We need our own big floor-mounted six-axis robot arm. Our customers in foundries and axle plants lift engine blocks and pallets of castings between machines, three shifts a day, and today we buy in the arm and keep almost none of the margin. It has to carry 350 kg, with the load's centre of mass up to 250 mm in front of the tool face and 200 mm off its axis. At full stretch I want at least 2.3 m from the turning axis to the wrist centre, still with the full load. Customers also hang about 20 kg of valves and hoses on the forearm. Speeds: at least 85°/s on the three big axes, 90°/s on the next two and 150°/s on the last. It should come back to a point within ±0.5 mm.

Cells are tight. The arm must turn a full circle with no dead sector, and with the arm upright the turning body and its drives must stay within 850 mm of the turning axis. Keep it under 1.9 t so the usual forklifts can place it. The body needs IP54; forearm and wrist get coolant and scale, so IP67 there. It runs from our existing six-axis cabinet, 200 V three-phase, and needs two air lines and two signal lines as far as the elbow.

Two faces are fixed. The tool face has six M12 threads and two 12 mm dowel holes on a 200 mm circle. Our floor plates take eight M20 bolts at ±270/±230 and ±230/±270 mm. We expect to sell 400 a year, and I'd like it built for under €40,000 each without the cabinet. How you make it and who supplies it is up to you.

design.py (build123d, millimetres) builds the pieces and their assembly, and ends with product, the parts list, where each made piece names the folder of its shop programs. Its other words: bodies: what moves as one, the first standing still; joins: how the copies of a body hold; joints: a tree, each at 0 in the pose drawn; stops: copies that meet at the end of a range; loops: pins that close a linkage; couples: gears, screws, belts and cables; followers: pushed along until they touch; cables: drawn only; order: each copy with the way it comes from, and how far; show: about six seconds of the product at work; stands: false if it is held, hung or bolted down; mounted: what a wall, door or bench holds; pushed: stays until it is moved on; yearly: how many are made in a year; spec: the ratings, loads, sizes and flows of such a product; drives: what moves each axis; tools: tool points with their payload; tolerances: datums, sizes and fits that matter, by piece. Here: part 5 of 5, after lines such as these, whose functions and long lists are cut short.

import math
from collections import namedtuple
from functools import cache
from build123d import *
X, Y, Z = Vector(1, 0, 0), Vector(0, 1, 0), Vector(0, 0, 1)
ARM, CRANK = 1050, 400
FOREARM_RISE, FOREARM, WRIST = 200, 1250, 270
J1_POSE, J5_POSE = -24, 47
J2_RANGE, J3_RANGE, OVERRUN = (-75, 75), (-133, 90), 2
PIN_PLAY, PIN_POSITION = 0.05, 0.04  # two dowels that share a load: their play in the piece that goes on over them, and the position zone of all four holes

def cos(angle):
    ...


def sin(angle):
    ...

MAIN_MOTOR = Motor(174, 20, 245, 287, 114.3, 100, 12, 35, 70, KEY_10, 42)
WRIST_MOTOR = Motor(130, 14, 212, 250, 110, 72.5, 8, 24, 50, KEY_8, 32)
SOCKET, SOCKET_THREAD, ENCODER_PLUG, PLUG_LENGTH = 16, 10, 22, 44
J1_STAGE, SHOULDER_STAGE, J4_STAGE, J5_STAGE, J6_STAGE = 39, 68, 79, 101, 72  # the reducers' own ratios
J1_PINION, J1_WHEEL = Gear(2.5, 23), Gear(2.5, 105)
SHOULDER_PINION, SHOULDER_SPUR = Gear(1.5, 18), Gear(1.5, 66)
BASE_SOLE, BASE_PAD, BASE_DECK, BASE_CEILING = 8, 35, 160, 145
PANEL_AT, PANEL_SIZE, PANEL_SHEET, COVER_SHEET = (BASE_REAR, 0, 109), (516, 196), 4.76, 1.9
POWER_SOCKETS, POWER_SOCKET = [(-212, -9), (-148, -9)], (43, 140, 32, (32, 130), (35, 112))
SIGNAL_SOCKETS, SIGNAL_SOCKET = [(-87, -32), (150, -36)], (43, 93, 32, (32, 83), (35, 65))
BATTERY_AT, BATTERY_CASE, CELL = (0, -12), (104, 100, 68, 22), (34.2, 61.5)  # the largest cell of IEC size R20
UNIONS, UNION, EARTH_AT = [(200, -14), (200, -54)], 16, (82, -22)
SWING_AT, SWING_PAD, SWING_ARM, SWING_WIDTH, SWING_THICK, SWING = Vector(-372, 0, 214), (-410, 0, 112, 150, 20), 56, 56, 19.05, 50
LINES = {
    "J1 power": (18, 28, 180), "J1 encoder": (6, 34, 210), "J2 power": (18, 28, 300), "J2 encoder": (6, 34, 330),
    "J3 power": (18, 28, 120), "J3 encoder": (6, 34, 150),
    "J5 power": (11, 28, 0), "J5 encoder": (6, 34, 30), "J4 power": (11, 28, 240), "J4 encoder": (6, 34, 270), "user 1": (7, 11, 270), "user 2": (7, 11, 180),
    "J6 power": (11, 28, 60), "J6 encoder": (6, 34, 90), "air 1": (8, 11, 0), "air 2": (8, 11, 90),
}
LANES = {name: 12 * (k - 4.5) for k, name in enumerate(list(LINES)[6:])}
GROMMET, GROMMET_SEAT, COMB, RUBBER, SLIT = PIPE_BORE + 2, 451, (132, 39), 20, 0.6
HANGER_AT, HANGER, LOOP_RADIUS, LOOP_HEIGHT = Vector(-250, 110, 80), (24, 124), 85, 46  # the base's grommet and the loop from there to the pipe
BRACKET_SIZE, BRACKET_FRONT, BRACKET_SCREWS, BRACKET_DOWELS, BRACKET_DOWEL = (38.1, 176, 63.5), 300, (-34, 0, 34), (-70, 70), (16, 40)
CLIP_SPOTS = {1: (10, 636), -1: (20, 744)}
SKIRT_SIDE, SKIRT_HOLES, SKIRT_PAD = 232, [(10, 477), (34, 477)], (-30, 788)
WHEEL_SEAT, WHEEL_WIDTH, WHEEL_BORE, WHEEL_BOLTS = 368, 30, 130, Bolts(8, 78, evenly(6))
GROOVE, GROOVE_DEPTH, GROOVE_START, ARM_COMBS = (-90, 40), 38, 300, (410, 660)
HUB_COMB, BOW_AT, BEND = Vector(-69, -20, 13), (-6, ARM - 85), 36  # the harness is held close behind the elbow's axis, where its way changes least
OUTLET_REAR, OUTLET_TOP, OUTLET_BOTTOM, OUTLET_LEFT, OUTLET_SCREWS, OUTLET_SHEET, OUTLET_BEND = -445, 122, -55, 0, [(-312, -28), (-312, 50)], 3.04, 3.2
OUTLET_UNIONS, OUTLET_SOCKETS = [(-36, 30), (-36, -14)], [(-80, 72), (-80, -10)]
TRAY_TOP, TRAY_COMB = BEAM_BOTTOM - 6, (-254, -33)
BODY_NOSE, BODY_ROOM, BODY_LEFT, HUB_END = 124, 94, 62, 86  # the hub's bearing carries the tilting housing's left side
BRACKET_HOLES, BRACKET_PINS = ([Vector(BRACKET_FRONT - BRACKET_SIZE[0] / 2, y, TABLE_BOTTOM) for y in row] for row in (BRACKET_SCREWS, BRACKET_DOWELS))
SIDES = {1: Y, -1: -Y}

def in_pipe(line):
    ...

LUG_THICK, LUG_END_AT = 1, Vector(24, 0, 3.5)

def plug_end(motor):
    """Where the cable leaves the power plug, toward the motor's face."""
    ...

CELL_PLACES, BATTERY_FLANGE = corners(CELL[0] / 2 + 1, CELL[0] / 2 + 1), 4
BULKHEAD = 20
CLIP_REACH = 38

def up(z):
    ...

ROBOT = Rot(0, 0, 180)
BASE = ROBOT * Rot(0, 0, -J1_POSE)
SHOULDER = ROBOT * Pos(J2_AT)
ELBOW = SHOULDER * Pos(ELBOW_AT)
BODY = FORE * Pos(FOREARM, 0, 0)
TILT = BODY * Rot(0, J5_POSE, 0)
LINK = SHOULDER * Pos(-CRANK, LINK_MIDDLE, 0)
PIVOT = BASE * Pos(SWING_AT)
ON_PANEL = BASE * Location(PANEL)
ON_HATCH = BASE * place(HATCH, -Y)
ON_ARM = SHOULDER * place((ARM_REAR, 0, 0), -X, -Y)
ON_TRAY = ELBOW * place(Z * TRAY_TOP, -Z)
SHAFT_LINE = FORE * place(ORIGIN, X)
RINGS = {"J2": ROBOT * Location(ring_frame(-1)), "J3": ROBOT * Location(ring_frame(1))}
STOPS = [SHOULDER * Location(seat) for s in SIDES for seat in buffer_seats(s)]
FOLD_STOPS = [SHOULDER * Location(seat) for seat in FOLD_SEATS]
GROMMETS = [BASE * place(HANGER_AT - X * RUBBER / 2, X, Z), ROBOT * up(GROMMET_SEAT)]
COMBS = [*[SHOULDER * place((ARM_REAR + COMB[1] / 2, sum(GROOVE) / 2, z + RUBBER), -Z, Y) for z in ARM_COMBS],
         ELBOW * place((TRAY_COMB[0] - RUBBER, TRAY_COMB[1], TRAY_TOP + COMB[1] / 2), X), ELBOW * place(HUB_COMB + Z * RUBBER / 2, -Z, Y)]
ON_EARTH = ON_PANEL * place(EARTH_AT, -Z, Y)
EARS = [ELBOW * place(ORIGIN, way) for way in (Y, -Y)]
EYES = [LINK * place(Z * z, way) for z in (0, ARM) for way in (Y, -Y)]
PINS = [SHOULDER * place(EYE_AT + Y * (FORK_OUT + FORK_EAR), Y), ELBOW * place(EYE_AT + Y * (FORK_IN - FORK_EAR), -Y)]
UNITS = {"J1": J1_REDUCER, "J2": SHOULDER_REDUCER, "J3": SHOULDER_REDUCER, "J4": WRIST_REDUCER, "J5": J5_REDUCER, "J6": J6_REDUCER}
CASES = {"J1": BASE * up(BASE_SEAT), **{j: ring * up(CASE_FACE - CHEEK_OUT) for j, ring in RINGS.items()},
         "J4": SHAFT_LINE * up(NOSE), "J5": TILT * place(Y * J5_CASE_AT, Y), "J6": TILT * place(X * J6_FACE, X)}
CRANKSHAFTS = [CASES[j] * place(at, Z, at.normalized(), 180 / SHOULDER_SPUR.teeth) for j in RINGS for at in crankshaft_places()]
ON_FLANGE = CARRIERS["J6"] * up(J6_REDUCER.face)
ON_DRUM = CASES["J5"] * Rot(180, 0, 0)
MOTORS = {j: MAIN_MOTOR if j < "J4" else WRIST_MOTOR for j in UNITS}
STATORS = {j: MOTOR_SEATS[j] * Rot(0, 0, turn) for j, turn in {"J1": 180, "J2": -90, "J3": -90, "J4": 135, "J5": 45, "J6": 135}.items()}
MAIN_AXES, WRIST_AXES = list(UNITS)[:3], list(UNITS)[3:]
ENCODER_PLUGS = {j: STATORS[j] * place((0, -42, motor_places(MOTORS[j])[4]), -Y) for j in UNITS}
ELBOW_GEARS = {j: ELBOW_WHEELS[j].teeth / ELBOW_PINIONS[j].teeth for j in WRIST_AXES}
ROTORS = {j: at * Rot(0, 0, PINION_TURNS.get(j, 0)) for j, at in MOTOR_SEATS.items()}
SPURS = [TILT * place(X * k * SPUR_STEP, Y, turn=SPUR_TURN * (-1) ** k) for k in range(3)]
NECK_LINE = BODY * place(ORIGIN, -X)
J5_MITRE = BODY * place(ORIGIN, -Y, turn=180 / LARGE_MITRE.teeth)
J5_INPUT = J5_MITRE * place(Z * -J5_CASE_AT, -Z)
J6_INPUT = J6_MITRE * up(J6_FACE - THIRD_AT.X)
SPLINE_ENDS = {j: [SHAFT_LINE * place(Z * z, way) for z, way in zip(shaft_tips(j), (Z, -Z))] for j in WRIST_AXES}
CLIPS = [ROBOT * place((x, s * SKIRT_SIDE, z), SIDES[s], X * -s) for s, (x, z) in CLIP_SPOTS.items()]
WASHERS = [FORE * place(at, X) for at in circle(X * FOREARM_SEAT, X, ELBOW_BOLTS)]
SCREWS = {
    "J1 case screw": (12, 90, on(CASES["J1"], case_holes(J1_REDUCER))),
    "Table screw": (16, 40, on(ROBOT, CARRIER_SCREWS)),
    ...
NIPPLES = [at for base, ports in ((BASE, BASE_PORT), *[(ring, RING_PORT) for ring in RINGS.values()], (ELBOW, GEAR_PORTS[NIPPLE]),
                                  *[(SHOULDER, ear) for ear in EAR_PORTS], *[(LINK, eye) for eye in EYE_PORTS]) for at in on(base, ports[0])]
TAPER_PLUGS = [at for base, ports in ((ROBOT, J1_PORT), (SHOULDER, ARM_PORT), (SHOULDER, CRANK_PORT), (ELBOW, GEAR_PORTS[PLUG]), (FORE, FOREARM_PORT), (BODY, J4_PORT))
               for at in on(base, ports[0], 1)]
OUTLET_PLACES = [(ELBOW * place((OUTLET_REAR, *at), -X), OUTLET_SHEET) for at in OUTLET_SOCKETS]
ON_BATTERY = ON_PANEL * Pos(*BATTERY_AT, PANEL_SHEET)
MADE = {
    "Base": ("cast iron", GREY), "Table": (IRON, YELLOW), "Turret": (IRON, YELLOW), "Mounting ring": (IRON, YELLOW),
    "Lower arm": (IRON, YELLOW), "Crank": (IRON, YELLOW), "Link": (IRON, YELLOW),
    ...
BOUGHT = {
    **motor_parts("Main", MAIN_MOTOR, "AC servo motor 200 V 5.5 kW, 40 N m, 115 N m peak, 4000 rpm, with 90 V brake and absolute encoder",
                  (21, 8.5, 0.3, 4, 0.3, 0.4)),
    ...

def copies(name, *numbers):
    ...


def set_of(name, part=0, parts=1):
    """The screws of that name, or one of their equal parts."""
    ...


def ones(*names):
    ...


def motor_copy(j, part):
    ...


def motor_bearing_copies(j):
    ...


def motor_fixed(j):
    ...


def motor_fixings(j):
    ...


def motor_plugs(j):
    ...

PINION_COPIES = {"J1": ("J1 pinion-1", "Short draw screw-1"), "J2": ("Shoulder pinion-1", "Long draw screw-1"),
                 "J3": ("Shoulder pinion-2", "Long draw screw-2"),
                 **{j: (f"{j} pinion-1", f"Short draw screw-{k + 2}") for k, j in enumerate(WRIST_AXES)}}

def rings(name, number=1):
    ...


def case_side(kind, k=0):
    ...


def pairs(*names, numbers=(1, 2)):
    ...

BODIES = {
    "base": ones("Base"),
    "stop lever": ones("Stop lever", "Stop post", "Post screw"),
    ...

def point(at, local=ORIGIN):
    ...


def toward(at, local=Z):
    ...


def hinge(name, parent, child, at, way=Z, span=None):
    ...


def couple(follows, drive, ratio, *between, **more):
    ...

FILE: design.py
JOINTS = [
    hinge("J1", "base", "turret", ROBOT, Z, [-180 - J1_POSE, 180 - J1_POSE]),
    # The controller also keeps J2 + J3 between -66 and 61, short of the fold buffers, so J3 reaches its ends only while the arm leans; each range is given by itself
    hinge("J2", "turret", "lower arm", SHOULDER, Y, list(J2_RANGE)),
    hinge("J3", "turret", "crank", SHOULDER, -Y, list(J3_RANGE)),
    hinge("elbow", "lower arm", "forearm", ELBOW, Y),
    hinge("link eye", "crank", "link", LINK, Y),
    hinge("J4", "forearm", "wrist", CASES["J4"], Z, [-360, 360]),
    hinge("J5", "wrist", "hand", BODY, -Y, [-125 + J5_POSE, 125 + J5_POSE]),
    hinge("J6", "hand", "flange", CASES["J6"], Z, [-360, 360]),
    hinge("stop lever", "base", "stop lever", PIVOT, Z, [-SWING, SWING]),
    hinge("centre gear", "turret", "centre gear", ROBOT * up(WHEEL_SEAT)),
    hinge("J1 motor", "turret", "J1 rotor", ROTORS["J1"], -Z),
    *[hinge(f"crankshaft {k + 1}", "turret", f"crankshaft {k + 1}", at) for k, at in enumerate(CRANKSHAFTS)],
    *[hinge(f"{j} motor", "turret", f"{j} rotor", ROTORS[j], -Z) for j in RINGS],
    hinge("outer shaft", "forearm", "outer shaft", SHAFT_LINE),
    hinge("J4 motor", "forearm", "J4 rotor", ROTORS["J4"]),
    hinge("J5 input", "wrist", "J5 input", J5_INPUT),
    hinge("middle shaft", "wrist", "middle shaft", NECK_LINE, -Z),
    hinge("J6 input", "hand", "J6 input", J6_INPUT),
    *[hinge(name, "hand", name, at) for name, at in zip(("first cross shaft", "idler", "second cross shaft"), SPURS)],
    hinge("inner shaft by J5", "wrist", "mitre balls", NECK_LINE, -Z),
    hinge("inner shaft", "mitre balls", "inner shaft", NECK_LINE, -Z),
    hinge("J5 motor by J4", "forearm", "J5 motor balls", ROTORS["J5"]),
    hinge("J5 motor", "J5 motor balls", "J5 rotor", ROTORS["J5"]),
    hinge("J6 motor by J4", "forearm", "J6 motor front balls", ROTORS["J6"]),
    hinge("J6 motor by J5", "J6 motor front balls", "J6 motor rear balls", ROTORS["J6"]),
    hinge("J6 motor", "J6 motor rear balls", "J6 rotor", ROTORS["J6"]),
]
J1_GEARS, SHOULDER_GEARS = J1_WHEEL.teeth / J1_PINION.teeth, SHOULDER_SPUR.teeth / SHOULDER_PINION.teeth

COUPLES = [
    couple("centre gear", "J1", -J1_STAGE, "J1 reducer input-1", "J1 reducer carrier-1", unit=True),
    couple("J1 motor", "centre gear", -J1_GEARS, "J1 pinion-1", "Centre wheel-1"),
    *[couple(f"crankshaft {3 * k + 1}", j, -SHOULDER_STAGE, f"Shoulder reducer crankshaft-{3 * k + 1}", f"Shoulder reducer case-{k + 1}", unit=True)
      for k, j in enumerate(RINGS)],
    *[couple(f"{j} motor", f"crankshaft {3 * k + 1}", -SHOULDER_GEARS, f"Shoulder pinion-{k + 1}", f"Shoulder reducer crankshaft-{3 * k + 1}")
      for k, j in enumerate(RINGS)],
    *[couple(f"crankshaft {3 * k + n}", f"{j} motor", -1 / SHOULDER_GEARS, f"Shoulder reducer crankshaft-{3 * k + n}", f"Shoulder pinion-{k + 1}")
      for k, j in enumerate(RINGS) for n in (2, 3)],
    couple("outer shaft", "J4", J4_STAGE, "J4 reducer input-1", "J4 reducer carrier-1", unit=True),
    couple("J4 motor", "outer shaft", -ELBOW_GEARS["J4"], "J4 pinion-1", "J4 wheel-1"),
    couple("J5 input", "J5", J5_STAGE, "J5 reducer input-1", "J5 reducer case-1", unit=True),
    couple("middle shaft", "J5 input", -1, "Outer neck mitre-1", "Large mitre-1"),
    couple("J5 motor by J4", "J4", -ELBOW_GEARS["J5"], "J5 pinion-1", "J5 wheel-1"),
    couple("J5 motor", "middle shaft", -ELBOW_GEARS["J5"], "J5 pinion-1", "J5 wheel-1"),
    couple("J6 input", "J6", J6_STAGE, "J6 reducer input-1", "J6 reducer carrier-1", unit=True),
    couple("second cross shaft", "J6 input", -1, "Mitre shaft-2", "Small mitre-1"),
    couple("idler", "second cross shaft", -1, "Wrist spur-2", "Wrist spur-3"),
    couple("first cross shaft", "idler", -1, "Wrist spur-1", "Wrist spur-2"),
    couple("inner shaft by J5", "J5", -1, "Inner neck mitre-1", "Mitre shaft-1"),
    couple("inner shaft", "first cross shaft", 1, "Inner neck mitre-1", "Mitre shaft-1"),
    couple("J6 motor by J4", "J4", -ELBOW_GEARS["J6"], "J6 pinion-1", "J6 wheel-1"),
    couple("J6 motor by J5", "inner shaft by J5", -ELBOW_GEARS["J6"], "J6 pinion-1", "J6 wheel-1"),
    couple("J6 motor", "inner shaft", -ELBOW_GEARS["J6"], "J6 pinion-1", "J6 wheel-1"),
]

# With 375 kg on board, J2 holds 8,100 N m at full lean and J3 7,800 with the forearm level; the link takes the forearm's moment past J2's drive.
# J4 and J5 hold the rated 1,960 N m and J6 892. At full speed no motor passes 4,000 rpm.
# The controller holds programmed moves to the reducers' start and stop torques: J1 12,250 N m, J2 and J3 17,500, J4 and J5 4,900, J6 2,500.
# The peaks are the motors' own, as in an emergency stop, and stay under the twice as much that the reducers bear then.
EFFICIENCY, MOTOR_TORQUES = 0.85, {MAIN_MOTOR: (40, 115), WRIST_MOTOR: (12, 46)}
RATIOS = {"J1": J1_STAGE * J1_GEARS, "J2": SHOULDER_STAGE * SHOULDER_GEARS, "J3": SHOULDER_STAGE * SHOULDER_GEARS,
          "J4": J4_STAGE * ELBOW_GEARS["J4"], "J5": J5_STAGE * ELBOW_GEARS["J5"], "J6": J6_STAGE * ELBOW_GEARS["J6"]}
SPEEDS = {"J1": 100, "J2": 95, "J3": 95, "J4": 105, "J5": 105, "J6": 170}


def drive(j):
    rated, peak = (round(torque * RATIOS[j] * EFFICIENCY, -1) for torque in MOTOR_TORQUES[MOTORS[j]])
    more = {"J5": {"with": "J4"}, "J6": {"with": "J5"}}.get(j, {})  # J6's motor turns with J4 as well
    return {"joint": j, "by": [motor_copy(j, "stator"), motor_copy(j, "rotor")], "rated": rated, "peak": peak, "speed": SPEEDS[j], "brake": True, **more}


# Each bearing has one ring pressed: what it is pressed on or into. The other slides into its seat, so that no force of assembly goes through the balls.
SEATS = {
    "Support bearing inner": ["Crank-1"], "Elbow bearing inner": pairs("Elbow pin"), "Eye bearing outer": ["Link-1"] * 4,
    "Rear wheel bearing inner": ["J6 wheel-1"], "J5 wheel bearing inner": ["J6 wheel-1"], "J4 wheel bearing inner": ["J5 wheel-1"], "Front wheel bearing inner": ["J4 wheel-1"],
    "Cartridge bearing inner": ["Outer neck mitre-1"], "Cartridge tail bearing inner": ["Outer neck mitre-1"],
    "Mitre bearing inner": ["Inner neck mitre-1"], "Mitre tail bearing outer": ["Outer neck mitre-1"], "Hub bearing outer": ["Tilting housing-1"],
    "Cross bearing inner": pairs("Mitre shaft"), "Spur bearing inner": ["Mitre shaft-1", "Idler shaft-1", "Mitre shaft-2", "Idler shaft-1"],
}
SHAFT_NAMES = {"J4": "Outer", "J5": "Middle", "J6": "Inner"}
WELDED = [(end, f"{name} shaft-1") for name in SHAFT_NAMES.values() for end in pairs(f"{name} spline end")]
GLUED = [("Shaft bush-1", "Inner shaft-1"), ("Mitre bearing outer-1", "Outer neck mitre-1"), ("Hub bearing inner-1", "Wrist body-1"),  # these three with an oil-tolerant retaining compound
         *zip(copies("Harness comb", 1, 2, 3), ("Arm cover-1", "Arm cover-1", "Cable tray-1"))]
PRESSED = [
    *[(f"{ring}-{k + 1}", seat) for ring, seats in SEATS.items() for k, seat in enumerate(seats)],
    ("Cable pipe-1", "Base-1"), ("Pipe seal-1", "Turret-1"), ("Harness collar-1", "Turret-1"), ("Hub seal-1", "Tilting housing-1"), ("Mitre seal-1", "Outer neck mitre-1"),
    *[(c, "Forearm-1") for c in ones("Forearm seal", "Nose seal")], *[(c, "Bevel cartridge-1") for c in ("Cartridge seal-1", "Hub seal-2")],
    *[(c, "Link-1") for c in copies("Eye seal", 1, 2, 3, 4)], *[(c, "Lower arm-1") for c in pairs("Elbow seal")],
    *[(c, "Elbow casing-1") for c in pairs("Elbow pin") + ["Harness comb-4"]],
    ("Large mitre-1", "J5 reducer input-1"), ("Small mitre-1", "J6 reducer input-1"),
    *zip(copies("Wrist spur", 1, 2, 3), ("Mitre shaft-1", "Idler shaft-1", "Mitre shaft-2")),
    *zip(copies("Dowel", *range(1, 8)), ("Table-1", "Table-1", "Turret-1", "Turret-1", "Elbow casing-1", "Wrist body-1", "Wrist body-1")),
    *[(c, seat) for name, seat in (("Cover dowel", "Tilting housing-1"), ("Limit pin", "Base-1"), ("Bracket dowel", "Table-1")) for c in pairs(name)],
    ("Flange dowel-1", "J6 reducer carrier-1"), *zip(pairs("Pipe grommet"), ("Base-1", "Harness collar-1")),
    *[pair for j in UNITS for pair in zip(motor_plugs(j), (motor_copy(j, "stator"), motor_copy(j, "cap")))],  # each plug is pushed on and locked by its own coupling ring
]


# ---------------------------------------------------------------- order of assembly
def put(names, at=None, way=Z, travel=60):
    names = [names] if isinstance(names, str) else list(names)
    return {"put": names} if at is None else {"put": names, "from": toward(at, way), "travel": travel}


def fasten(names):
    name, _, number = names[0].rpartition("-")
    return put(names, SCREWS[name][2][int(number) - 1], Z, SCREWS[name][1] + 2)


def slip_in(name, lift, sideways=None, places=None):
    """Screws or washers under an overhang: each is brought in from the side, by default toward its circle's centre, and then along its axis."""
    places = places or SCREWS[name][2]
    middle = sum((at.position for at in places), Vector()) / len(places)
    return [{"put": [f"{name}-{k + 1}"], "path": [toward(at, Z * lift), sideways(at) if sideways else list(at.position - middle)]} for k, at in enumerate(places)]


def past_nose(at):
    """The way between the tilting housing's two sides to a screw on J5's carrier; it is then driven through one of the housing's two holes."""
    x, _, z = (TILT.inverse() * at).position
    return toward(TILT, Z * math.copysign(200, z) if x > abs(z) else Vector(x, 0, z) * 2)


def group(name, steps, at, way, travel):
    return [{"group": name, "steps": steps}, put("@" + name, at, way, travel)]


def stretched(name):  # an O-ring is stretched over its spigot
    return {"put": [name], "in_place": "opened"}


def nipple(number):
    return put(f"Grease nipple-{number}", NIPPLES[number - 1], Z, 12)


def plug(number):
    return put(f"Taper plug-{number}", TAPER_PLUGS[number - 1], Z, 12)


def fit_motor(j):
    pinion, screw = PINION_COPIES[j]
    steps = [put(motor_fixed(j) + motor_bearing_copies(j) + [motor_copy(j, "rotor")]), put(pinion, ROTORS[j], Z, 75), fasten([screw])]
    return [put(motor_copy(j, "O-ring"), ROTORS[j], -Z, 20), *group(f"{j} motor", steps, ROTORS[j], -Z, 240 if j in RINGS else 130), fasten(motor_fixings(j))]


def fit_reducer(j, kind, seals, k, way, travel, more=()):
    inlet = copies("Shoulder reducer crankshaft", *range(3 * k + 1, 3 * k + 4)) if kind == "Shoulder" else ones(f"{kind} reducer input")
    number = 2 if j in ("J3", "J5") else 1
    steps = [put(case_side(kind, k) + copies(f"{kind} reducer carrier", k + 1) + inlet), stretched(f"{seals} case O-ring-{number}"),
             put(f"{seals} carrier O-ring-{number}", CASES[j], Z, 20), *more]
    return group(f"{j} reducer", steps, CASES[j], way, travel)


def fit_shoulder(k, j):
    ring = RINGS[j]
    return [*fit_reducer(j, "Shoulder", "Shoulder", k, Z, 200), fasten(set_of("Shoulder case screw", k, 2)),
            put(f"Dowel-{k + 3}", ring), put(f"Mounting ring-{k + 1}", ring),
            fasten(set_of("Ring screw", k, 2)), fasten(set_of("Shoulder carrier screw", k, 2)),
            nipple(k + 2), *fit_motor(j)]


def fit_elbow(k, cap, cap_screws):
    ear, n = EARS[k], k + 1
    return [put(f"Elbow seal-{n}", ear, Z, 70), put(f"Elbow shim-{n}", ear, Z, 130),
            *group(f"elbow pin {n}", [put(f"Elbow pin-{n}"), put(rings("Elbow bearing", n), ear, -Z, 110)], ear, Z, 130),
            fasten([f"Elbow pin screw-{n}"]), put(cap, ear), fasten(set_of(cap_screws)), nipple(k + 5)]


def fit_link_pin(k):
    pin, n = PINS[k], k + 1
    return [put(f"Link pin-{n}", pin, Z, 140), fasten(set_of("Link pin screw", k, 2)),
            *group(f"link sleeve {n}", [put(f"Link sleeve-{n}"), put(f"Eye shim-{n}", pin, Z, 30)], pin, -Z, 50), fasten([f"Sleeve screw-{n}"])]


def fit_key(name, at):
    return put(name, at, X, 15)


def fit_bulkheads(name, nut, numbers, at):
    return [put(copies(name, *numbers), at, Z, 30), put(copies(nut, *numbers), at, -Z, 25)]


def cross_shaft(k, number):
    shaft = SPURS[k]
    steps = [put(f"Mitre shaft-{number}"), put(f"Cross shim-{number}", shaft, Z, 80), put(rings("Cross bearing", number), shaft, Z, 80), fit_key(f"Spur key-{k + 1}", shaft)]
    return [*group(f"cross shaft {number}", steps, TILT, Y, 110), put(f"Circlip-{number}", TILT, Y, 70)]


def fit_wheel(j, *parts):
    """An elbow wheel goes in with its bearings already pressed on."""
    return group(f"{j} wheel", [put(f"{j} wheel-1"), *[put(part, SHAFT_LINE, way, 110) for part, way in parts]], SHAFT_LINE, Z, 170)


def fit_shaft(j, travel, *more):
    """What sits on a shaft goes on before its ends are welded, and so passes no bead. Its splines are greased as it goes in."""
    name = SHAFT_NAMES[j]
    ends = [put(end, at, -Z, 20) for end, at in zip(pairs(f"{name} spline end"), SPLINE_ENDS[j])]
    return group(f"{j} shaft", [put(f"{name} shaft-1"), *more, *ends], SHAFT_LINE, Z, travel)


TABLE_STEPS = [put("Table-1"), put(pairs("Dowel"), ROBOT), put(pairs("Bracket dowel"), ROBOT, -Z), put("Dog bracket-1", ROBOT, -Z),
               fasten(set_of("Bracket screw")), put("Stop dog-1", ROBOT, X), fasten(set_of("Dog screw"))]
UPPER_ARM_STEPS = [
    put("Elbow casing-1"), put("Dowel-5", SHAFT_LINE),
    *fit_wheel("J6", ("Wheel shim-1", -Z), (rings("Rear wheel bearing"), -Z), (rings("J5 wheel bearing"), Z)),
    *fit_wheel("J5", (rings("J4 wheel bearing"), Z)), *fit_wheel("J4", (rings("Front wheel bearing"), Z)),
    *fit_shaft("J6", 150, put("Shaft bush-1", SHAFT_LINE, -Z, 700)), *fit_shaft("J5", 1250), *fit_shaft("J4", 1200), put("Forearm O-ring-1", SHAFT_LINE, Z, 1200),
    *group("forearm", [put("Forearm-1"), put("Forearm seal-1", SHAFT_LINE, -Z), put("Nose seal-1", SHAFT_LINE), plug(5)], SHAFT_LINE, Z, 1200),
    *slip_in("Forearm washer", 100, places=WASHERS), *slip_in("Forearm screw", 100),
    *fit_reducer("J4", "J4", "Wrist", 0, Z, 280), fasten(set_of("J4 case screw")), nipple(4), plug(4),
]
INNER_NECK_STEPS = [put("Inner neck mitre-1"), put("Neck shim-1", NECK_LINE, Z, 130), put(rings("Mitre bearing"), NECK_LINE, Z, 130)]
OUTER_NECK_STEPS = [put("Outer neck mitre-1"), put(rings("Cartridge bearing"), NECK_LINE, Z, 150), put("Mitre seal-1", NECK_LINE, -Z, 100),
                    put(rings("Mitre tail bearing"), NECK_LINE, -Z, 100), *group("inner neck", INNER_NECK_STEPS, NECK_LINE, -Z, 130)]
CARTRIDGE_STEPS = [put("Bevel cartridge-1"), put("Cartridge shim-1", NECK_LINE, -Z, 200), *group("outer neck", OUTER_NECK_STEPS, NECK_LINE, -Z, 150),
                   *[put(part, NECK_LINE, Z, 110) for part in (rings("Cartridge tail bearing"), "Cartridge seal-1", "Hub seal-2")]]
J5_INPUT_STEPS = [put("Wheel shim-2", CASES["J5"]), fit_key("Mitre key-1", J5_MITRE), put("Large mitre-1", CASES["J5"])]
J6_INPUT_STEPS = [put("J6 shim-1", CASES["J6"], -Z, 40), put("Small mitre-1", CASES["J6"], -Z, 40), put("Flange dowel-1", CASES["J6"])]
IDLER_STEPS = [put("Idler shaft-1"), fit_key("Spur key-2", SPURS[1]), put("Wrist spur-2", TILT, Y),
               put(rings("Spur bearing", 2), TILT, Y, 20), put(rings("Spur bearing", 4), TILT, -Y, 20)]
WRIST_STEPS = [
    put("Wrist body-1"), plug(6), *group("cartridge", CARTRIDGE_STEPS, NECK_LINE, Z, 250), fasten(set_of("Cartridge screw")),
    {"put": ["Tilting housing-1"], "path": [toward(TILT, Y * (HUB_END - BODY_LEFT - 2)), toward(TILT, X * 300)]}, put("Hub seal-1", TILT, Y), put(rings("Hub bearing"), TILT, Y),
    put(copies("Dowel", 6, 7), BODY, -Y, 90),  # through the drum, which could not slide on past them; the body is backed at its own flange
    put("Friction shim-1", BODY, -Y, 90),  # dry, and hung on the dowels
    *fit_reducer("J5", "J5", "Wrist", 0, -Z, 130, J5_INPUT_STEPS), *slip_in("J5 carrier screw", 65, past_nose),
    put("Drum cover-1", ON_DRUM), fasten(set_of("Drum screw")), put("Grease plug-1", ON_DRUM),
    *fit_reducer("J6", "J6", "J6", 0, Z, 70, J6_INPUT_STEPS), fasten(set_of("J6 case screw")),
    put("Tool flange-1", ON_FLANGE), fasten(set_of("Flange screw")), put("Grease plug-5", ON_FLANGE), *cross_shaft(0, 1), *cross_shaft(2, 2),
    *[put(part, TILT, Y) for k in (1, 3) for part in (f"Wrist spur-{k}", rings("Spur bearing", k))],  # each is drawn on by the thread in its shaft's end
    *group("idler", IDLER_STEPS, TILT, Y, 50),
    put(pairs("Cover dowel"), TILT, Y), *group("cover", [put("Gear cover-1"), put("Cover O-ring-1", TILT, -Y, 20)], TILT, Y, 60),
    fasten(set_of("Gear cover screw")), put(copies("Grease plug", 2, 3, 4), TILT, Y),
]
ARM_STEPS = [put("Lower arm-1"), plug(2),
             *[step for k, at in enumerate(FOLD_STOPS) for step in (put(f"Fold buffer-{k + 1}", at, Z, 20), put(f"Fold buffer screw-{k + 1}", at, Z, 45))],
             *group("crank", [put("Crank-1"), plug(3), put(rings("Support bearing"), SHOULDER, -Y)], SHOULDER, Y, 120)]
LINK_STEPS = [put("Link-1"), nipple(7), nipple(8), *[put(part, eye) for k, eye in enumerate(EYES) for part in (rings("Eye bearing", k + 1), f"Eye seal-{k + 1}")]]
PANEL_STEPS = [
    put("Connector panel-1"), put(copies("Robot socket", 1, 2) + copies("User socket", 1, 2), ON_PANEL),
    fasten(set_of("Socket screw")), *fit_bulkheads("Air union", "Union nut", (1, 2), ON_PANEL),
    put("Battery case-1", ON_PANEL, Z, 80), put(copies("Cell", 1, 2, 3, 4), ON_PANEL, Z, 70), put("Battery lid-1", ON_PANEL), fasten(set_of("Battery screw")),
    fasten(set_of("Earth screw")), put("Earth lug-1", ON_EARTH, Z, 20), put("Earth nut-1", ON_EARTH, Z, 20),
]
OUTLET_STEPS = [put("Outlet box-1"), *fit_bulkheads("Air union", "Union nut", (3, 4), OUTLET_PLACES[0][0]),
                *fit_bulkheads("Outlet socket", "Socket nut", (1, 2), OUTLET_PLACES[0][0])]
ORDER = [
    put("Base-1"), nipple(1), put("Cable pipe-1", BASE),
    put(copies("Limit pin", 1, 2), BASE), put("Stop lever-1", BASE), put("Swing bush-1", BASE),
    fasten(set_of("Pivot screw")), put("Stop post-1", BASE), fasten(set_of("Post screw")),
    *fit_reducer("J1", "J1", "J1", 0, Z, 290), fasten(set_of("J1 case screw")),
    *group("table", TABLE_STEPS, ROBOT, Z, 200), fasten(set_of("Table screw")), put("Centre wheel-1", ROBOT, Z, 100), fasten(set_of("Wheel screw")),
    put("Foot O-ring-1", ROBOT, Z, 100), put("Turret-1", ROBOT, Z, 120), fasten(set_of("Foot screw")),
    put("Pipe seal-1", ROBOT), put("Harness collar-1", ROBOT), plug(1),
    {"put": ["Pipe grommet-1"], "path": [toward(BASE, X * -40), toward(BASE, Y * -HANGER_AT.Y), toward(BASE, X * -330)]},
    put("Pipe grommet-2", ROBOT),  # both are slipped on the harness, once that is drawn through the pipe
    fasten(set_of("Pad screw")), *fit_motor("J1"),
    *[step for k, at in enumerate(STOPS) for step in (put(f"Buffer-{k + 1}", at, Z, 20), put(f"Buffer screw-{k + 1}", at, Z, 55))],
    *group("arm and crank", ARM_STEPS, ROBOT, Z, 520), *[step for k, j in enumerate(RINGS) for step in fit_shoulder(k, j)],
    *group("upper arm", UPPER_ARM_STEPS, ROBOT, Z, 200), *fit_elbow(0, "Left elbow cap-1", "Left cap screw"), *fit_elbow(1, "Right elbow cap-1", "Right cap screw"),
    *group("link", LINK_STEPS, ROBOT, -X, 150), *fit_link_pin(0), *fit_link_pin(1),
    # The wrist's motors come last, so that the shafts turn freely to find their splines
    *group("wrist", WRIST_STEPS, SHAFT_LINE, Z, 240), *slip_in("J4 carrier screw", 55), *[step for j in WRIST_AXES for step in fit_motor(j)],
    *[put(name, STATORS[j], -Y, 15) for j in UNITS for name in motor_plugs(j)],
    *[step for k, clip in enumerate(CLIPS) for step in (put(f"Cable clip-{k + 1}", clip), fasten([f"Clip screw-{k + 1}"]))],
    *group("arm cover", [put("Arm cover-1"), put(copies("Harness comb", 1, 2), ON_ARM, -Z)], ON_ARM, Z, 60), fasten(set_of("Arm cover screw")),
    {"put": ["Harness comb-4"], "path": [toward(ELBOW, Z * -90), toward(ELBOW, X * -120)]},
    *group("tray", [put("Cable tray-1"), put("Harness comb-3", ON_TRAY, -Z)], ON_TRAY, Z, 60), fasten(set_of("Tray screw")),
    *group("outlet", OUTLET_STEPS, ELBOW, -X, 140), fasten(set_of("Outlet screw")),
    *group("panel", PANEL_STEPS, ON_PANEL, Z, 80), fasten(set_of("Panel screw")), put("Base hatch-1", ON_HATCH), fasten(set_of("Hatch screw")),
]


# ---------------------------------------------------------------- harness
def cable(d, finish, *stations):
    """A cable through stations (body, frame, point) or (body, frame, point, heading); without a heading it runs on smoothly."""
    places = [Vector(point(at, local)) for _, at, local, *_ in stations]
    through = []
    for k, (body, at, local, *heading) in enumerate(stations):
        way = Vector(toward(at, heading[0])) if heading else (places[k + 1] - places[k]).normalized() + (places[k] - places[k - 1]).normalized()
        through.append([body, list(places[k]), [round(v, 4) for v in way.normalized()]])
    return {"d": d, "finish": finish, "through": through}


def bend(body, at, centre, u, v, radius, angles):
    """Stations on an arc that turns from u toward v."""
    return [(body, at, Vector(centre) + (u * cos(a) + v * sin(a)) * radius, v * cos(a) - u * sin(a)) for a in angles]


def riser(socket, line):
    """From a socket's back to the base's grommet, round a loose loop under the deck and up the pipe to the turret's: J1's twist spreads over more than a metre."""
    (x, y), (u, v), turn = in_pipe(line), socket, BASE_CEILING - LOOP_HEIGHT
    return [("base", ON_PANEL, (u, v, PANEL_SHEET - 20), -Z), *[("base", GROMMETS[0], (x, y, z), Z) for z in (-6, RUBBER + 6)],
            ("base", BASE, (-120, HANGER_AT.Y + 20 - y, LOOP_HEIGHT + x), Vector(4, 1)),
            *bend("base", BASE, (turn, LOOP_RADIUS, LOOP_HEIGHT + x), Y, X, LOOP_RADIUS - y, (0, 60, 120)),
            *bend("base", BASE, (turn, y, BASE_CEILING), -Z, -X, turn - x, (0, 45, 90)),
            *[("turret", GROMMETS[1], (x, y, z), Z) for z in (-6, RUBBER + 6)]]


def to_shoulder(side, shift):
    x, z = CLIP_SPOTS[side]
    x, z = x + shift, z + CLIP_REACH
    inside = (-8 + shift, 70, 635) if side > 0 else (25 + shift, -70, 720)
    return [("turret", ROBOT, inside), ("turret", ROBOT, (x, side * (SKIRT_SIDE - 25), z), SIDES[side]),
            ("turret", ROBOT, (x, side * (SKIRT_SIDE + 18), z), SIDES[side]),
            ("turret", ROBOT, (x + 70, side * 345, z + (40 if side > 0 else 5))), ("turret", ROBOT, (205, side * 380, 780 - 1.5 * shift)),
            ("turret", ROBOT, (300, side * 420, 800 - 1.5 * shift))]


def up_the_arm(line):
    """A loop in the turret for J2, the combs in the arm's channel, a bow under the elbow's hub for J3, the comb behind that hub, and the comb on the tray.
    The bow leaves 458 mm between the second and the third of these combs; the elbow's furthest fold takes 442."""
    lane, (x, y) = LANES[line], in_pipe(line)
    narrow, channel, askew = 0.8 * lane - 37, sum(GROOVE) / 2 + lane, Vector(cos(8), sin(8))
    return [("turret", ROBOT, (60 + x / 2, (y + narrow) / 2, 570 - x / 2)), ("turret", ROBOT, (190, narrow, 520)),
            ("turret", ROBOT, (290, narrow, 600)), ("turret", ROBOT, (200, narrow, 740)),
            ("lower arm", SHOULDER, (-205, narrow, 90)), ("lower arm", SHOULDER, (-112, narrow, 290)),
            ("lower arm", COMBS[0], (lane, 0, RUBBER + 10), -Z), ("lower arm", COMBS[1], (lane, 0, -30), -Z), ("lower arm", SHOULDER, (-60, channel, 810), Z),
            *bend("lower arm", SHOULDER, (BOW_AT[0], channel, BOW_AT[1]), X, Z, BEND, (-35, 5, 45, 90)),
            *[("forearm", COMBS[3], (lane, 0, z), -Z) for z in (RUBBER, 0)],
            *bend("forearm", ELBOW, HUB_COMB + Vector(0, lane, RUBBER / 2) - askew * BEND, askew, Z, BEND, (45, 90, 135)),
            *[("forearm", COMBS[2], (lane, 0, z), -Z) for z in (RUBBER + 6, -6)]]


def to_wrist_motor(j, line, shift):
    side, y = 1 if j == "J6" else -1, TRAY_COMB[1] + 0.9 * LANES[line]
    reach = 205 if j == "J4" else 184
    over = [*bend("forearm", ELBOW, (-310, y, 35), -Z, -X, 65, (30, 80, 130)), ("forearm", ELBOW, (-300, y + side * 14, 102)),
            ("forearm", ELBOW, (-255 - shift, side * 140, 110)), ("forearm", ELBOW, (-255 - shift, side * reach, 180))]
    return over + [("forearm", ELBOW, (-255 - shift, -165, 315))] * (j == "J4")


def power_end(j):
    return [("turret" if j in MAIN_AXES else "forearm", STATORS[j], plug_end(MOTORS[j]), -Z)]


def encoder_end(j):
    body, motor = "turret" if j in MAIN_AXES else "forearm", MOTORS[j]
    return [(body, STATORS[j], (motor.plug / 2 + 14, plug_end(motor).Y - 10, 40 - motor.body), -Z), (body, ENCODER_PLUGS[j], Z * PLUG_LENGTH, -Z)]


def motor_cable(j, kind):
    line, k = f"{j} {kind}", list(UNITS).index(j)
    if kind == "power":
        (u, v), shift, end = POWER_SOCKETS[k % 2], -3.5, power_end
        socket = u, v + 30 * (k // 2 - 1)
    else:
        (u, v), shift, end = SIGNAL_SOCKETS[0], 9, encoder_end
        socket = u - 7, v + 10 * (k - 2.5)
    if j == "J1":
        way = [("turret", ROBOT, (x, y + 2 * shift, z)) for x, y, z in ((-80, 90, 570), (-210, 105, 505), (-252, 10, 525))]
    elif j in RINGS:
        way = to_shoulder(1 if j == "J3" else -1, shift)
    else:
        way = up_the_arm(line) + to_wrist_motor(j, line, math.copysign(10, shift))
    return cable(LINES[line][0], "black rubber", *riser(socket, line), *way, *end(j))


def service_cable(line, finish, start, outlet):
    return cable(LINES[line][0], finish, *riser(start, line), *up_the_arm(line), ("forearm", ELBOW, (OUTLET_REAR + BULKHEAD, *outlet), -X))


# Supply, all from the controller's cabinet, which has the breaker and the fuses, through the sockets on the panel:
#   motors 200 V three-phase from its six-axis amplifier, J1, J3 and J5 by robot socket 1, and J2, J4 and J6 by robot socket 2:
#   J1 to J3 36 A, and 105 A for a second (10 mm2 for 90 C, which bears 39 A in the bundle); J4 to J6 13 A and 50 A (2.5 mm2);
#   brakes 90 V DC, 0.5 A each, from its brake outputs, on two cores of each motor's power cable;
#   earth from both robot sockets to a stud of its own on the panel, and on a core of each power cable to that motor's frame and its link;
#   encoders 5 V, 0.3 A each, and their serial lines, user socket 1; the four cells feed them 6 V there, on a twin lead, while the power is off;
#   user lines 24 V, 2 A, from user socket 2, and two air lines, 10 bar, from the panel to the outlet box at the elbow.
# The stop buttons open the cabinet's contactors, which cuts the motors and closes the brakes; the arm has no fan or switch of its own.
CABLES = [
    *[motor_cable(j, kind) for j in UNITS for kind in ("power", "encoder")],
    *[service_cable(f"air {k + 1}", "blue plastic", UNIONS[k], OUTLET_UNIONS[k]) for k in range(2)],
    *[service_cable(f"user {k + 1}", "grey rubber", (SIGNAL_SOCKETS[1][0], SIGNAL_SOCKETS[1][1] + 12 - 24 * k), OUTLET_SOCKETS[k]) for k in range(2)],
    cable(4, "red plastic", ("base", ON_BATTERY, (-20, 0, BATTERY_FLANGE - BATTERY_CASE[2]), -Z), ("base", ON_PANEL, (-50, -12, -85)),
          ("base", ON_PANEL, (SIGNAL_SOCKETS[0][0] + 8, SIGNAL_SOCKETS[0][1] + 20, PANEL_SHEET - 20), Z)),
    *[cable(5, "green plastic", ("base", ON_EARTH, LUG_END_AT, X), ("base", ON_PANEL, (70, 42, -22)), ("base", ON_PANEL, (25, 56, -45)),
            ("base", ON_PANEL, (u + 50, 56, -50)), ("base", ON_PANEL, (u + 10, 42, PANEL_SHEET - 20), Z)) for u, _ in POWER_SOCKETS],
]

# The bracket's dowel holes are cut in one set-up in each of the two pieces, and placed from the face that they share
TOLERANCES = {name: {"datums": [list((BRACKET_PINS[0] + BRACKET_HOLES[0]) / 2)],
                     "features": [{"at": list(at + way * BRACKET_DOWEL[1] / 4), "size": "H7", "position": PIN_POSITION} for at in BRACKET_PINS]}
              for name, way in (("Table", Z), ("Dog bracket", -Z))}

product = {
    "name": "Six-axis robot arm for 350 kg ()",
    "yearly": 400,
    "pieces": {**{name: {"folder": name.lower().replace(" ", "_"), "material": material, "finish": finish}
                  for name, (material, finish) in MADE.items()}, **BOUGHT},
    "bodies": BODIES,
    "joins": [[a, b, kind] for kind, joined in (("press", PRESSED), ("weld", WELDED), ("glue", GLUED)) for a, b in joined],
    "joints": JOINTS,
    "loops": [{"between": ["link", "forearm"], "at": point(LINK, Z * ARM), "axis": toward(LINK, Y)}],
    "couples": COUPLES,
    "stops": [{"joint": "stop lever", "at": angle, "between": ["Stop lever-1", f"Limit pin-{k + 1}"]} for k, angle in enumerate((-SWING, SWING))],
    "followers": [{"joint": "stop lever", "between": ["Stop post-1", "Stop dog-1"], "pushed": True}],  # only in J1's last five degrees
    "drives": [drive(j) for j in UNITS],
    "tools": [{"on": "Tool flange-1", "at": point(TILT, X * WRIST), "payload_kg": 350}],
    "cables": CABLES,
    "order": ORDER,
    "tolerances": TOLERANCES,
    "show": [
        {"move": {"J1": -30, "J2": 40, "J3": -20, "J5": -23}, "seconds": 1.4},
        {"move": {"J2": -45, "J3": -20, "J5": -23, "J6": 60}, "seconds": 1.3},
        {"move": {"J1": 80, "J2": -15, "J3": 25, "J4": 90, "J5": 70, "J6": 180}, "seconds": 1.9},
        {"move": {"J1": 0, "J2": 0, "J3": 0, "J4": 0, "J5": 0, "J6": 0}, "seconds": 1.8},
    ],
    "stands": False,
    "mounted": ["Base-1"],
    "spec": {"grams": 1720000, "volts": 200, "ip": 54, "mates": [["Tool flange-1", "PCD 200"]]},  # the body is IP54, forearm and wrist IP67
}
